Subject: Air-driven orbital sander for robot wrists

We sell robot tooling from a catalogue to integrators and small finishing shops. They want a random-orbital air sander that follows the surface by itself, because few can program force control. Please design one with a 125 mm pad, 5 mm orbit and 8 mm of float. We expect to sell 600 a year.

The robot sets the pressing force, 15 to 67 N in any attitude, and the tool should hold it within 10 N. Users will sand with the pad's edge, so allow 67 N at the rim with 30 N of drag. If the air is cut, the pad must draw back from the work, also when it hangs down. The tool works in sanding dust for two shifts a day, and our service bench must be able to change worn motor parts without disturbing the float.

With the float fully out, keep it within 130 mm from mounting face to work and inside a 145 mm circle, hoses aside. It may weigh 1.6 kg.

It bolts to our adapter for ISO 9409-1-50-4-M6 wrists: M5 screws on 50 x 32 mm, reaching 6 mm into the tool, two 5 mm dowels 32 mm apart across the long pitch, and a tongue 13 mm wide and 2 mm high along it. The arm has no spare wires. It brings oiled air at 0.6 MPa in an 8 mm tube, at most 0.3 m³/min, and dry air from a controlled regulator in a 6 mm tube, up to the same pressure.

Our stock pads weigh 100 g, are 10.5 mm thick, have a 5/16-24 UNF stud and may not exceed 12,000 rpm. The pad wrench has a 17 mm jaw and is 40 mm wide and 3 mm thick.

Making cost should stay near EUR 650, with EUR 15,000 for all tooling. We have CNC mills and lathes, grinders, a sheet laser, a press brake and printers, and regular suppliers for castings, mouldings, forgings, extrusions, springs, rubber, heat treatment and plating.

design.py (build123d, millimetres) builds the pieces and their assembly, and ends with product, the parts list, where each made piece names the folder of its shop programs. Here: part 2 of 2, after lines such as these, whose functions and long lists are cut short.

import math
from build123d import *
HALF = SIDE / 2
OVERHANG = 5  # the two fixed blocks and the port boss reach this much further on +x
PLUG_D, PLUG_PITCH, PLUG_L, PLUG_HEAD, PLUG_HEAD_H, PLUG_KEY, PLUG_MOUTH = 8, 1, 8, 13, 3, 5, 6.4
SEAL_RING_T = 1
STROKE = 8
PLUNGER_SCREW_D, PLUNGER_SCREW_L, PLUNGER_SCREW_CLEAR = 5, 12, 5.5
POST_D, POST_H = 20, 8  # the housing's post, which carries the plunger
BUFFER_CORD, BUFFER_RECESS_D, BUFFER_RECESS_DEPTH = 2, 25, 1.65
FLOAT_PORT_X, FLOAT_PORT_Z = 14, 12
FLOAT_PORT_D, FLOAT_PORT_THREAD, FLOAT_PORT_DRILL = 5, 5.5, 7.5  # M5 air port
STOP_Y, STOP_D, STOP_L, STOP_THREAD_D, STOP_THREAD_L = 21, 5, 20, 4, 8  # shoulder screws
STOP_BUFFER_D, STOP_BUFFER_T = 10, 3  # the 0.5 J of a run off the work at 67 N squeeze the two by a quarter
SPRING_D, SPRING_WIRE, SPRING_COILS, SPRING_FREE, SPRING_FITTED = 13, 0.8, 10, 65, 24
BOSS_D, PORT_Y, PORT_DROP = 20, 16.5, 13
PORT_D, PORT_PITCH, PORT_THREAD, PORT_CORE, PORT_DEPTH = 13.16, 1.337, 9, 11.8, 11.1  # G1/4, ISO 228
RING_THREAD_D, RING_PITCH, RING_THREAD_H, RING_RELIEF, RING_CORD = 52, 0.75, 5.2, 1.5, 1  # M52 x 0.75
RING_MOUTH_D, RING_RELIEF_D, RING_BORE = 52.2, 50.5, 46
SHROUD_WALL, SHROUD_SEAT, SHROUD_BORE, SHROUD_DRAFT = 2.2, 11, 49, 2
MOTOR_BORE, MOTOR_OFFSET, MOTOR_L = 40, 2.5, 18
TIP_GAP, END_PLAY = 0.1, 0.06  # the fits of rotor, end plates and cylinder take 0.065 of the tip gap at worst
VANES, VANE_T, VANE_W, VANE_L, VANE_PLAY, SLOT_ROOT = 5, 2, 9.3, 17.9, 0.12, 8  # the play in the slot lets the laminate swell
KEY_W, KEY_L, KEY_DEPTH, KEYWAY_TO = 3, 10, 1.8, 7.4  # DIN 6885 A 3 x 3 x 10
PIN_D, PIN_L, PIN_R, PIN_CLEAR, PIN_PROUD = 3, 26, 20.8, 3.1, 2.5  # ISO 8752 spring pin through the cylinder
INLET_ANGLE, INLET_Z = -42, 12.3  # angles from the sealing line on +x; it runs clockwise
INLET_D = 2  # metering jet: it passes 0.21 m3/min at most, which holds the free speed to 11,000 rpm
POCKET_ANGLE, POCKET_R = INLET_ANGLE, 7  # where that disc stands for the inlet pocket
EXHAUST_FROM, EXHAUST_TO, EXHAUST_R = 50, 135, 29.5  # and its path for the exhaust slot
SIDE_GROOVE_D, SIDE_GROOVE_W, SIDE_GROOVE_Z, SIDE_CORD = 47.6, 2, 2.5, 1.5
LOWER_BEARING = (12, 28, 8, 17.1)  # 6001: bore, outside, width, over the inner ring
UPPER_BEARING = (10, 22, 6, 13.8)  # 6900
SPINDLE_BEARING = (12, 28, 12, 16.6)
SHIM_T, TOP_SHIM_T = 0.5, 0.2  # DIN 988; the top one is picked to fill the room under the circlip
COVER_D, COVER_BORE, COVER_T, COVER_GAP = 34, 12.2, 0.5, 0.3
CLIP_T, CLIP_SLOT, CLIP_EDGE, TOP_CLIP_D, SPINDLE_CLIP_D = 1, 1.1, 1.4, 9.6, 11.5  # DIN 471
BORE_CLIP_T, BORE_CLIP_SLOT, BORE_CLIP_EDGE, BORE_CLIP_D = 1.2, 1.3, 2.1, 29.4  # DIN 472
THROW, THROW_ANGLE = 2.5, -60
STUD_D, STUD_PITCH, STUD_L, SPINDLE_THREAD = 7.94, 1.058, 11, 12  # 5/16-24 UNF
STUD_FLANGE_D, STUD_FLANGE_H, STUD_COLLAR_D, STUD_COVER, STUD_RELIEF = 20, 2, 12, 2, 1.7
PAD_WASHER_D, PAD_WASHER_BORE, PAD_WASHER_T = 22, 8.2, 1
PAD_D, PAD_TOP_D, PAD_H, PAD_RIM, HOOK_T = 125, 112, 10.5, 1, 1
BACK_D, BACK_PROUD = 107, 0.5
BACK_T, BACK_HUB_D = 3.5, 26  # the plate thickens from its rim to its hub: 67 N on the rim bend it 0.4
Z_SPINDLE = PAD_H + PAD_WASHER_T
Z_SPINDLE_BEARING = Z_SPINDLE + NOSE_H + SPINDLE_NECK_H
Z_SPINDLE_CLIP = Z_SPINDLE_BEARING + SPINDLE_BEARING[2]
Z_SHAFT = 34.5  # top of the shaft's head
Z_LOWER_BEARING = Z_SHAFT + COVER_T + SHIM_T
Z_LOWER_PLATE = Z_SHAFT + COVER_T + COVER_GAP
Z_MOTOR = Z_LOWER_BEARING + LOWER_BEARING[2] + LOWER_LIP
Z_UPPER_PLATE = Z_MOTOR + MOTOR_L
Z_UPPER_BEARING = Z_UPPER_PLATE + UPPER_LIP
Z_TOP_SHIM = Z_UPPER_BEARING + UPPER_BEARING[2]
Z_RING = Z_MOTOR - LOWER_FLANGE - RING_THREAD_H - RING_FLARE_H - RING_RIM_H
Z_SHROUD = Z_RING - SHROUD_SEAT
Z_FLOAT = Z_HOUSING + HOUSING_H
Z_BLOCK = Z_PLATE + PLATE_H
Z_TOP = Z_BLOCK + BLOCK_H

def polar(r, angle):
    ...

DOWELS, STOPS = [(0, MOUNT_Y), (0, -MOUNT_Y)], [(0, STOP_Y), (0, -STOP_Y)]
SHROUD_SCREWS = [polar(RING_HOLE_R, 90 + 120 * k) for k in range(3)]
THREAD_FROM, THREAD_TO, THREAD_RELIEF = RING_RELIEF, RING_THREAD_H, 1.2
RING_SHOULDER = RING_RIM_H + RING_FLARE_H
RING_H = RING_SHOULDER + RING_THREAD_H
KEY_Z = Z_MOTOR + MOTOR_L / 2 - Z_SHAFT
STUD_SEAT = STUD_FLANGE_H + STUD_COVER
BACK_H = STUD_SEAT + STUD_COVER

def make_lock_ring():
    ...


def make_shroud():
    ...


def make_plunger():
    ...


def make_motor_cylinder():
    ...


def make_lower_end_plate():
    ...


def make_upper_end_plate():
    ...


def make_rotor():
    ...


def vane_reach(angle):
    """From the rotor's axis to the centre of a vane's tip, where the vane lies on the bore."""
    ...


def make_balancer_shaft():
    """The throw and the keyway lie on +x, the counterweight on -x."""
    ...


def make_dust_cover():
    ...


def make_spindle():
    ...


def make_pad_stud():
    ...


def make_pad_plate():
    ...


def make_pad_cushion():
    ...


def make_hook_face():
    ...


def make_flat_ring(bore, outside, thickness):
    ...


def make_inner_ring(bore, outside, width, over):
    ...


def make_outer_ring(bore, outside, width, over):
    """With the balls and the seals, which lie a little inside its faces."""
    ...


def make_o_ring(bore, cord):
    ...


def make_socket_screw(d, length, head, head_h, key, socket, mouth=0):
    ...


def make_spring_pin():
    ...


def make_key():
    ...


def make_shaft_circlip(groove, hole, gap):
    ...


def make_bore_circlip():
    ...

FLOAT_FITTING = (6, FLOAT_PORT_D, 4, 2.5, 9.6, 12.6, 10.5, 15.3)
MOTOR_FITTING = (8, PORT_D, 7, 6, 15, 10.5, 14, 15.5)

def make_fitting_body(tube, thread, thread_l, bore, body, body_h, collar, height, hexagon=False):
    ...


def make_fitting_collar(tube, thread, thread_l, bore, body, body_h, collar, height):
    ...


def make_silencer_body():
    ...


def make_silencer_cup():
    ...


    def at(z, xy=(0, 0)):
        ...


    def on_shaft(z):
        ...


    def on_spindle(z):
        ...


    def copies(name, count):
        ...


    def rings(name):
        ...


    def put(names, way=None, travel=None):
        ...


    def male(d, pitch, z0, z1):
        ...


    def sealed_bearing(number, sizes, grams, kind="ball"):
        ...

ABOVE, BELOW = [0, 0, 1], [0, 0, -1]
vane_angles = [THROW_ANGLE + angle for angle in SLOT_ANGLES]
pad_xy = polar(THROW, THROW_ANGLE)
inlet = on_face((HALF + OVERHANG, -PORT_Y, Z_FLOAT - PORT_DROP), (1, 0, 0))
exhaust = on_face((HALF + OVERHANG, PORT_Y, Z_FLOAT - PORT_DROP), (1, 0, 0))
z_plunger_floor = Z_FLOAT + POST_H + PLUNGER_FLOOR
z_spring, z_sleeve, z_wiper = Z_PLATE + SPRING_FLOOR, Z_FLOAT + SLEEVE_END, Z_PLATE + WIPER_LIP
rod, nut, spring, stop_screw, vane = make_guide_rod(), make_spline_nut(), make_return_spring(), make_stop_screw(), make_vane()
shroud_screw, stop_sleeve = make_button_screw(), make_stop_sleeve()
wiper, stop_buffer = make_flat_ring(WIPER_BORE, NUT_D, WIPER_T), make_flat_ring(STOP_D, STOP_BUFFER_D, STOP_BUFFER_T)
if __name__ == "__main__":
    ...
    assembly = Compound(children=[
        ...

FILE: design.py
        *[at(z_sleeve - STOP_BUFFER_T, xy) * stop_buffer for xy in STOPS],  # Stop buffer
        at(Z_FLOAT + BUFFER_CORD / 2) * make_o_ring(POST_D, BUFFER_CORD),  # Closing buffer-1
        at(Z_FLOAT + POST_H) * make_plunger(),  # Plunger-1
        at(z_plunger_floor) * make_flat_ring(5.2, 9, SEAL_RING_T),  # Plunger sealing ring-1
        at(z_plunger_floor + SEAL_RING_T) * make_socket_screw(PLUNGER_SCREW_D, PLUNGER_SCREW_L, 8.5, 5, 4, 2.75),  # Plunger screw-1
        inlet * make_fitting_body(*MOTOR_FITTING),  # Motor fitting-1
        inlet * make_fitting_collar(*MOTOR_FITTING),  # Motor fitting collar-1
        exhaust * make_silencer_body(),  # Silencer-1
        exhaust * Pos(Z=2) * make_silencer_cup(),  # Silencer cup-1
        at(Z_RING) * make_lock_ring(),  # Lock ring-1
        at(Z_RING + RING_SHOULDER + RING_RELIEF / 2) * make_o_ring(RING_RELIEF_D, RING_CORD),  # Lock ring seal-1
        at(Z_SHROUD) * make_shroud(),  # Shroud-1
        *[at(Z_RING - SHROUD_WALL, xy) * Rot(X=180) * shroud_screw for xy in SHROUD_SCREWS],  # Shroud screw
        at(Z_MOTOR) * make_motor_cylinder(),  # Motor cylinder-1
        at(Z_MOTOR + SIDE_GROOVE_Z + SIDE_GROOVE_W / 2) * make_o_ring(47.5, SIDE_CORD),  # Cylinder seal-1
        at(Z_MOTOR - PIN_PROUD, (PIN_R, 0)) * make_spring_pin(),  # Locating pin-1
        at(Z_LOWER_PLATE) * make_lower_end_plate(),  # Lower end plate-1
        at(Z_UPPER_PLATE) * make_upper_end_plate(),  # Upper end plate-1
        at(Z_LOWER_BEARING) * make_outer_ring(*LOWER_BEARING),  # Lower bearing outer ring-1
        at(Z_UPPER_BEARING) * make_outer_ring(*UPPER_BEARING),  # Upper bearing outer ring-1
        on_shaft(Z_SHAFT) * make_balancer_shaft(),  # Balancer shaft-1
        at(Z_SHAFT) * make_dust_cover(),  # Dust cover-1
        at(Z_SHAFT + COVER_T) * make_flat_ring(12.05, 18, SHIM_T),  # Shim-1
        at(Z_LOWER_BEARING) * make_inner_ring(*LOWER_BEARING),  # Lower bearing inner ring-1
        on_shaft(Z_SHAFT + KEY_Z) * Pos(X=LOWER_BEARING[0] / 2 - KEY_DEPTH) * Rot(Y=90) * make_key(),  # Key-1
        on_shaft(Z_MOTOR + END_PLAY / 2) * make_rotor(),  # Rotor-1
        *[Location((*polar(vane_reach(a), a), Z_MOTOR + (MOTOR_L - VANE_L) / 2), (0, 0, a)) * vane for a in vane_angles],  # Vane
        at(Z_UPPER_BEARING) * make_inner_ring(*UPPER_BEARING),  # Upper bearing inner ring-1
        at(Z_TOP_SHIM) * make_flat_ring(10.05, 16, TOP_SHIM_T),  # Top shim-1
        on_shaft(Z_TOP_SHIM + TOP_SHIM_T) * make_shaft_circlip(TOP_CLIP_D, 1.5, 2.4),  # Top circlip-1
        on_spindle(Z_SPINDLE_BEARING) * make_outer_ring(*SPINDLE_BEARING),  # Spindle bearing outer ring-1
        on_spindle(Z_SPINDLE_BEARING - BORE_CLIP_T) * make_bore_circlip(),  # Bore circlip-1
        on_spindle(Z_SPINDLE) * make_spindle(),  # Spindle-1
        on_spindle(Z_SPINDLE_BEARING) * make_inner_ring(*SPINDLE_BEARING),  # Spindle bearing inner ring-1
        on_spindle(Z_SPINDLE_CLIP) * make_shaft_circlip(SPINDLE_CLIP_D, 1.7, 3.3),  # Spindle circlip-1
        on_spindle(PAD_H) * make_flat_ring(PAD_WASHER_BORE, PAD_WASHER_D, PAD_WASHER_T),  # Pad washer-1
        on_spindle(PAD_H - STUD_SEAT) * make_pad_stud(),  # Pad stud-1
        on_spindle(PAD_H - BACK_H) * make_pad_plate(),  # Pad plate-1
        on_spindle(HOOK_T) * make_pad_cushion(),  # Pad cushion-1
        on_spindle(0) * make_hook_face(),  # Hook face-1
    ])

    ALUMINIUM, STEEL, BLACK = "aluminium 6061-T6", "alloy steel 42CrMo4", "#1b1c1e anodised"
    SMALL_FITTING = "push-in pneumatic fitting M5, 6 mm tube, straight, hexagon 10, with face seal, 10 bar"
    LARGE_FITTING = "push-in pneumatic fitting R1/4, 8 mm tube, straight, round body, hexagon socket 6, thread coated with sealant, 10 bar"
    SILENCER = "pneumatic exhaust silencer G1/4, porous sintered bronze, 10 bar"
    SPLINE = "ball spline size 8, nut 16 x 25 with lower end seal, shaft 40 long with a plain h6 end and a flat, 2.55 kN and 5.9 N m of tilt static"
    PAD = "backing pad 125 mm, hook face, 5/16-24 UNF stud, 100 g, 12,000 rpm"
    pad_parts = ["Pad stud-1", "Pad plate-1", "Pad cushion-1", "Hook face-1"]

    product = {
        "name": "Floating pneumatic orbital sander for a robot wrist",
        "yearly": 600,
        "part_of": "industrial robot arm",
        "stands": False,
        "mounted": ["Cylinder block-1"],
        "pieces": {
            "Cylinder block": {"folder": "cylinder_block", "material": ALUMINIUM, "finish": BLACK},
            "Guide plate": {"folder": "guide_plate", "material": ALUMINIUM, "finish": BLACK},
            "Motor housing": {"folder": "motor_housing", "material": ALUMINIUM, "finish": BLACK,
                              "threads": [{"male": False, "d": RING_THREAD_D, "pitch": RING_PITCH, "from": [0, 0, THREAD_FROM], "to": [0, 0, THREAD_TO]}]},
            "Lock ring": {"folder": "lock_ring", "material": ALUMINIUM, "finish": BLACK,
                          "threads": male(RING_THREAD_D, RING_PITCH, RING_SHOULDER + RING_RELIEF, RING_H)},
            "Plunger": {"folder": "plunger", "material": ALUMINIUM, "finish": "hard anodised aluminium"},
            "Stop sleeve": {"folder": "stop_sleeve", "material": "free-cutting steel 11SMnPb30", "finish": "zinc steel"},
            "Return spring": {"folder": "return_spring", "material": "spring steel", "finish": "spring steel"},
            "Label": {"folder": "label", "material": "PET", "finish": "#f26a21 plastic"},
            "Shroud": {"folder": "shroud", "material": "PA6", "finish": "black plastic"},
            "Motor cylinder": {"folder": "motor_cylinder", "material": STEEL, "finish": "ground steel"},
            "Lower end plate": {"folder": "lower_end_plate", "material": STEEL, "finish": "ground steel"},
            "Upper end plate": {"folder": "upper_end_plate", "material": STEEL, "finish": "ground steel"},
            "Rotor": {"folder": "rotor", "material": STEEL, "finish": "ground steel"},
            "Vane": {"folder": "vane", "material": "phenolic laminate", "finish": "brown plastic"},
            "Balancer shaft": {"folder": "balancer_shaft", "material": STEEL, "finish": "blackened steel"},
            "Dust cover": {"folder": "dust_cover", "material": "stainless steel 304", "finish": "stainless steel"},
            "Spindle": {"folder": "spindle", "material": STEEL, "finish": "blackened steel",
                        "threads": [{"male": False, "d": STUD_D, "pitch": STUD_PITCH, "from": [0, 0, 0], "to": [0, 0, SPINDLE_THREAD]}]},
            "Pad washer": {"bought": "fibre washer 8.2 x 22 x 1, for backing pads", "material": "phenolic laminate", "finish": "brown plastic", "grams": 0.45},
            "Pad stud": {"bought": PAD, "material": "steel", "finish": "zinc steel", "grams": 10.5,
                         "threads": male(STUD_D, STUD_PITCH, STUD_SEAT + STUD_RELIEF, STUD_SEAT + STUD_L)},
            "Pad plate": {"bought": PAD, "material": "PA6-GF30", "finish": "#d0301a plastic", "grams": 55},
            "Pad cushion": {"bought": PAD, "material": "foam", "finish": "#f0604a foam", "grams": 30},  # microcellular polyurethane
            "Hook face": {"bought": PAD, "material": "fabric", "finish": "grey fabric", "grams": 4.5},
            "Tie screw": {"bought": "ISO4762 M3x16", "finish": "blackened steel"},
            "Plunger screw": {"bought": "ISO4762 M5x12"},
            "Shroud screw": {"bought": "ISO7380 M3x8"},
            "Rod set screw": {"bought": "ISO4026 M3x16", "finish": "stainless steel"},
            "Locating pin": {"bought": "slotted spring pin ISO 8752 3 x 26, heavy duty, 6.32 kN", "material": "spring steel", "finish": "oiled spring steel",
                             "grams": 0.86, "flexible": True},
            "Stop screw": {"bought": "shoulder screw 5 x 20, M4, 12.9", "material": "alloy steel 12.9", "finish": "blackened steel", "grams": 5.5,
                           "threads": male(STOP_THREAD_D, 0.7, -2, -STOP_THREAD_L)},
            "Centre plug": {"bought": "screw plug M8x1, collar 13, hexagon socket 5, stainless", "material": "stainless steel 304",
                            "finish": "stainless steel", "grams": 5.5, "threads": male(PLUG_D, PLUG_PITCH, -SEAL_RING_T, -PLUG_L)},
            "Centre sealing ring": {"bought": "flat sealing ring DIN 7603 8 x 12 x 1, copper, for M8", "material": "copper, annealed", "finish": "copper", "grams": 0.54},
            "Plunger sealing ring": {"bought": "flat sealing ring DIN 7603 5 x 9 x 1, copper, for M5", "material": "copper, annealed", "finish": "copper", "grams": 0.38},
            "Guide rod": {"bought": SPLINE, "material": "bearing steel", "finish": "ground steel", "grams": 15.4},
            "Spline nut": {"bought": SPLINE, "material": "bearing steel", "finish": "ground steel", "grams": 18},
            "Rod wiper": {"bought": "felt wiper ring 16 x 1 for an 8 mm rod, oiled", "material": "felt", "finish": "grey felt", "grams": 0.06},
            "Plunger seal": {"bought": "pneumatic rod seal 18 x 24 x 3.5 with wiper lip, low-friction NBR u-cup, greased, 10 bar", "material": "rubber NBR",
                             "finish": "black rubber", "grams": 0.8},
            "Stop buffer": {"bought": "damper washer 5 x 10 x 3, polyurethane Shore A 90, self-adhesive", "material": "polyurethane rubber", "finish": "amber rubber", "grams": 0.2},
            "Closing buffer": {"bought": "ORING 20x2", "material": "rubber NBR"},
            "Lock ring seal": {"bought": "ORING 50.5x1", "material": "rubber NBR"},  # holds no pressure: it keeps dust out of the thread and brakes the ring
            "Cylinder seal": {"bought": "ORING 47.5x1.5", "material": "rubber NBR"},
            "Float fitting": {"bought": SMALL_FITTING, "material": "brass", "finish": "nickel", "grams": 6, "threads": male(FLOAT_PORT_D, 0.8, 0, -FLOAT_FITTING[2])},
            "Float fitting collar": {"bought": SMALL_FITTING, "material": "pom", "finish": "#ff9614 plastic", "grams": 0.3},
            "Motor fitting": {"bought": LARGE_FITTING, "material": "brass", "finish": "nickel", "grams": 15, "threads": male(PORT_D, PORT_PITCH, 0, -MOTOR_FITTING[2])},
            "Motor fitting collar": {"bought": LARGE_FITTING, "material": "pom", "finish": "#ff8214 plastic", "grams": 0.6},
            "Silencer": {"bought": SILENCER, "material": "brass", "finish": "brass", "grams": 8, "threads": male(PORT_D, PORT_PITCH, 0, -7)},
            "Silencer cup": {"bought": SILENCER, "material": "sintered bronze", "finish": "bronze", "grams": 4},
            "Lower bearing inner ring": sealed_bearing("6001-2RS C3", LOWER_BEARING, 6),
            "Lower bearing outer ring": sealed_bearing("6001-2RS C3", LOWER_BEARING, 16),
            "Upper bearing inner ring": sealed_bearing("6900-2RS C3", UPPER_BEARING, 3),
            "Upper bearing outer ring": sealed_bearing("6900-2RS C3", UPPER_BEARING, 6.5),
            "Spindle bearing inner ring": sealed_bearing("3001-2RS", SPINDLE_BEARING, 9, "double-row angular contact ball"),
            "Spindle bearing outer ring": sealed_bearing("3001-2RS", SPINDLE_BEARING, 23, "double-row angular contact ball"),
            "Key": {"bought": "parallel key DIN6885 A 3 x 3 x 10, steel C45", "material": "steel C45", "finish": "bright steel", "grams": 0.66},
            "Shim": {"bought": "shim ring 12 x 18 x 0.5, steel, DIN 988", "material": "steel strip, cold rolled", "finish": "steel", "grams": 0.55},
            "Top shim": {"bought": "shim ring 10 x 16 x 0.2, steel, DIN 988", "material": "steel strip, cold rolled", "finish": "steel", "grams": 0.19},
            "Top circlip": {"bought": "shaft circlip DIN 471 10 x 1, groove 9.6 x 1.1", "material": "spring steel", "finish": "blackened spring steel", "grams": 0.43},
            "Spindle circlip": {"bought": "shaft circlip DIN 471 12 x 1, groove 11.5 x 1.1", "material": "spring steel", "finish": "blackened spring steel", "grams": 0.5},
            "Bore circlip": {"bought": "bore circlip DIN 472 28 x 1.2, groove 29.4 x 1.3", "material": "spring steel", "finish": "blackened spring steel", "grams": 1.78},
        },
        "bodies": {
            "mount": ["Cylinder block-1", "Guide plate-1"],
            "head": ["Motor housing-1", *copies("Guide rod", 4), *copies("Rod set screw", 4), *copies("Stop screw", 2), *copies("Stop sleeve", 2), *copies("Stop buffer", 2),
                     "Closing buffer-1", "Plunger-1", "Plunger sealing ring-1", "Plunger screw-1", "Motor fitting-1", "Motor fitting collar-1", "Silencer-1", "Silencer cup-1",
                     "Lock ring-1", "Lock ring seal-1", "Shroud-1", *copies("Shroud screw", 3), "Motor cylinder-1", "Cylinder seal-1", "Locating pin-1",
                     "Lower end plate-1", "Upper end plate-1", "Lower bearing outer ring-1", "Upper bearing outer ring-1"],
            "shaft": ["Balancer shaft-1", "Dust cover-1", "Shim-1", "Lower bearing inner ring-1", "Key-1", "Rotor-1", "Upper bearing inner ring-1",
                      "Top shim-1", "Top circlip-1", "Spindle bearing outer ring-1", "Bore circlip-1"],
            **{f"vane {k + 1}": [f"Vane-{k + 1}"] for k in range(VANES)},
            "pad": ["Spindle-1", "Spindle bearing inner ring-1", "Spindle circlip-1", "Pad washer-1", *pad_parts],
        },
        "joins": [
            ["Label-1", "Cylinder block-1", "glue"],
            *[[name, "Motor housing-1", "press"] for name in copies("Guide rod", 4)],
            *[[name, "Cylinder block-1", "glue"] for name in copies("Spline nut", 4)],  # retaining compound
            *[[*pair, "glue"] for pair in zip(copies("Stop buffer", 2), copies("Stop sleeve", 2))],
            ["Locating pin-1", "Motor cylinder-1", "press"],
            ["Lower bearing outer ring-1", "Lower end plate-1", "press"],
            ["Upper bearing outer ring-1", "Upper end plate-1", "press"],
            ["Lower bearing inner ring-1", "Balancer shaft-1", "press"],
            ["Spindle bearing inner ring-1", "Spindle-1", "press"],
            ["Top circlip-1", "Balancer shaft-1", "snap"],
            ["Bore circlip-1", "Balancer shaft-1", "snap"],
            ["Spindle circlip-1", "Spindle-1", "snap"],
            ["Float fitting collar-1", "Float fitting-1", "snap"],
            ["Motor fitting collar-1", "Motor fitting-1", "snap"],
            ["Silencer cup-1", "Silencer-1", "crimp"],
        ],
        "joints": [
            {"name": "float", "type": "slide", "on": "mount", "moves": "head", "at": [0, 0, Z_BLOCK], "axis": BELOW, "range": [0, STROKE]},
            {"name": "motor", "type": "hinge", "on": "head", "moves": "shaft", "at": [0, 0, Z_MOTOR], "axis": BELOW},
            {"name": "spindle", "type": "hinge", "on": "shaft", "moves": "pad", "at": [*pad_xy, Z_SPINDLE_BEARING], "axis": BELOW, "holds_by": "load"},
            *[{"name": f"vane {k + 1}", "type": "slide", "on": "shaft", "moves": f"vane {k + 1}", "at": [*polar(vane_reach(a), a), Z_MOTOR + MOTOR_L / 2],
               "axis": [*polar(1, a), 0], "range": [vane_reach(0) - vane_reach(a), vane_reach(180) - vane_reach(a)], "holds_by": "load"}
              for k, a in enumerate(vane_angles)],
        ],
        # No spring or weight: inlet air under the vanes (21 N), and then their own speed (8 N), throw them against the bore
        "followers": [{"joint": f"vane {k + 1}", "between": [f"Vane-{k + 1}", "Motor cylinder-1"], "toward": 1} for k in range(VANES)],
        "stops": [{"joint": "float", "at": 0, "between": ["Closing buffer-1", "Guide plate-1"]},
                  {"joint": "float", "at": STROKE, "between": ["Stop buffer-1", "Guide plate-1"]}],
        "springs": [{"copy": f"Return spring-{k + 1}", "from": ["mount", [*xy, z_spring]], "to": ["head", [*xy, z_spring + SPRING_FITTED]]} for k, xy in enumerate(STOPS)],
        # Float: 254 mm2 gives 102 N at 0.4 MPa and 153 N at 0.6. The springs take 19 to 22 N of it, and seal, wipers and splines up to 5.
        # Motor: 5.6 cm3 a turn, expanded 1.8 times. Behind the jet, 0.6 MPa falls to 0.34 at 5,500 rpm, which gives 0.26 N m (150 W) after losses,
        # and to 0.17 at 11,000 rpm, where friction takes all; stalled it gives about 0.5 N m.
        "drives": [{"joint": "float", "by": ["Cylinder block-1", "Plunger-1"], "rated": 75, "peak": 126, "speed": 100},
                   {"joint": "motor", "by": ["Motor cylinder-1", "Rotor-1"], "rated": 0.26, "peak": 0.5, "speed": 66000}],
        "tools": [{"on": "Hook face-1", "at": [*pad_xy, 0], "payload_kg": 0.02}],  # it carries only its abrasive disc
        "carries": [{"on": ["Hook face-1"], "newtons": 67, "way": ABOVE}],  # the work presses on the pad
        # Supply: air only, so there are no cables or boards. The robot's two tubes end at the fittings.
        #   Motor line: 0.6 MPa, oiled, 0.21 m3/min, 8 mm tube, from a normally closed 3/2 valve that the robot's stop circuit drops and vents.
        #   Float line: dry, 6 mm tube, from a relieving precision regulator; vented, the springs lift the head.
        #   The controller sets it by attitude, as the head weighs 10 N: 15 to 67 N take 0.10 to 0.31 MPa pad down, 0.14 to 0.35 on a wall and 0.18 to 0.38 overhead.
        #   Along the stroke the force keeps within 2 N of that setting, and friction adds up to 5 N either way.
        "cables": [],
        "order": [
            # Every screw gets medium threadlocker; the stop screws take 0.8 N m, as their shoulders seat on aluminium.
            # The bore circlip lies loose round the spindle's neck until the bearing is home in the shaft's pocket
            {"group": "spindle", "steps": [put("Spindle-1"), put("Bore circlip-1", ABOVE, 20), put(rings("Spindle bearing"), ABOVE, 20), put("Spindle circlip-1", ABOVE, 8)]},
            {"group": "cylinder", "steps": [put("Motor cylinder-1"), put("Locating pin-1", ABOVE, 25), put("Cylinder seal-1", BELOW, 10)]},
            {"group": "upper plate", "steps": [put("Upper end plate-1"), put(rings("Upper bearing"), ABOVE, 15)]},
            # No press force passes through balls: the lower plate drops on warmed to 80 C, and the upper bearing slides on the shaft.
            {"group": "motor", "steps": [
                put("Balancer shaft-1"), put("Dust cover-1", ABOVE, 45), put("Shim-1", ABOVE, 45), put(rings("Lower bearing"), ABOVE, 45), put("Lower end plate-1", ABOVE, 45),
                put("Key-1", [*polar(1, THROW_ANGLE), 0], 25), put("Rotor-1", ABOVE, 35), put("@cylinder", ABOVE, 35), put(copies("Vane", VANES), ABOVE, 35),
                put("@upper plate", ABOVE, 15), put("Top shim-1", ABOVE, 8), put("Top circlip-1", ABOVE, 8),
                put("@spindle", BELOW, 25)]},
            {"group": "lock ring", "steps": [put("Lock ring-1"), put("Lock ring seal-1", ABOVE, 12)]},
            {"group": "guide", "steps": [put("Guide plate-1"), put(copies("Rod wiper", 4), ABOVE, 15)]},
            *[{"group": f"stop {k}", "steps": [put(f"Stop sleeve-{k}"), put(f"Stop buffer-{k}", BELOW, 8)]} for k in (1, 2)],
            {"group": "block", "steps": [put("Cylinder block-1"), put("Plunger seal-1", BELOW, 10)]},
            put("Motor housing-1"),
            put("Closing buffer-1", ABOVE, 15),
            put("Plunger-1", ABOVE, 10),
            put("Plunger sealing ring-1", ABOVE, 20),
            put("Plunger screw-1", ABOVE, 30),
            put("@guide", ABOVE, 35),
            # The housing stands on a mandrel in its motor bore while the rods are pressed home.
            *[put([f"Guide rod-{k}", f"Spline nut-{k}"], ABOVE, 25) for k in range(1, 5)],
            put(["Rod set screw-1", "Rod set screw-2"], [0, 1, 0], 22),
            put(["Rod set screw-3", "Rod set screw-4"], [0, -1, 0], 22),
            put("@motor", BELOW, 45),
            put("@lock ring", BELOW, 35),
            put(copies("Return spring", 2), ABOVE, 35),  # a tube keeps each straight until its screw has taken
            *[put(f"@stop {k}", ABOVE, 25) for k in (1, 2)],
            put(copies("Stop screw", 2), ABOVE, 40),
            put("@block", ABOVE, 25),  # the float is run through its stroke before the compound round the nuts sets
            put(copies("Tie screw", 4), ABOVE, 40),
            put("Centre sealing ring-1", ABOVE, 12),
            put("Centre plug-1", ABOVE, 18),
            put(["Float fitting-1", "Float fitting collar-1"], [0, -1, 0], 12),
            put(["Motor fitting-1", "Motor fitting collar-1"], [1, 0, 0], 14),
            put(["Silencer-1", "Silencer cup-1"], [1, 0, 0], 14),
            put("Label-1", [-1, 0, 0], 10),
            put("Shroud-1", BELOW, 22),
            put(copies("Shroud screw", 3), BELOW, 25),
            put("Pad washer-1", BELOW, 10),
            put(pad_parts, BELOW, 20),
        ],
        "show": [{"move": {"motor": 720, "spindle": -660}, "seconds": 1.2, "steady": True},
                 {"move": {"float": STROKE, "motor": 1800, "spindle": -1620}, "seconds": 1.4, "steady": True},
                 {"move": {"float": 3, "motor": 2880, "spindle": -2580}, "seconds": 1.2, "steady": True},
                 {"move": {"float": 6.5, "motor": 3960, "spindle": -3540}, "seconds": 1.2, "steady": True},
                 {"move": {"float": 0, "motor": 4680, "spindle": -4200}, "seconds": 1.2, "steady": True}],
        "spec": {
            "size": [PAD_D, PAD_D, Z_TOP],
            "grams": 1350,
            "flows": [{"of": "air", "bar": 6, "in": [HALF + OVERHANG + 5, -PORT_Y, Z_FLOAT - PORT_DROP], "out": [*polar(18, POCKET_ANGLE), Z_MOTOR + INLET_Z], "bore": INLET_D},
                      {"of": "air", "bar": 1, "in": [*polar(20, EXHAUST_TO), Z_MOTOR + INLET_Z], "out": [HALF + OVERHANG, PORT_Y, Z_FLOAT - PORT_DROP], "bore": 5},
                      {"of": "air", "bar": 6, "in": [FLOAT_PORT_X, -HALF - 5, Z_BLOCK + FLOAT_PORT_Z], "out": [0, 0, z_plunger_floor + 7], "bore": 2}],
            "loads": [{"on": "Pad plate-1", "newtons": 30, "way": [1, 0, 0]}, {"joint": "motor", "newton_metres": 0.5},
                      {"on": "Pad plate-1", "newtons": 67, "way": ABOVE, "at": [pad_xy[0] + BACK_D / 2, pad_xy[1], PAD_H - BACK_T]},  # sanding with the pad's edge
                      {"in": "Cylinder block-1", "bar": 6}, {"in": "Motor cylinder-1", "bar": 6}],
        },
    }
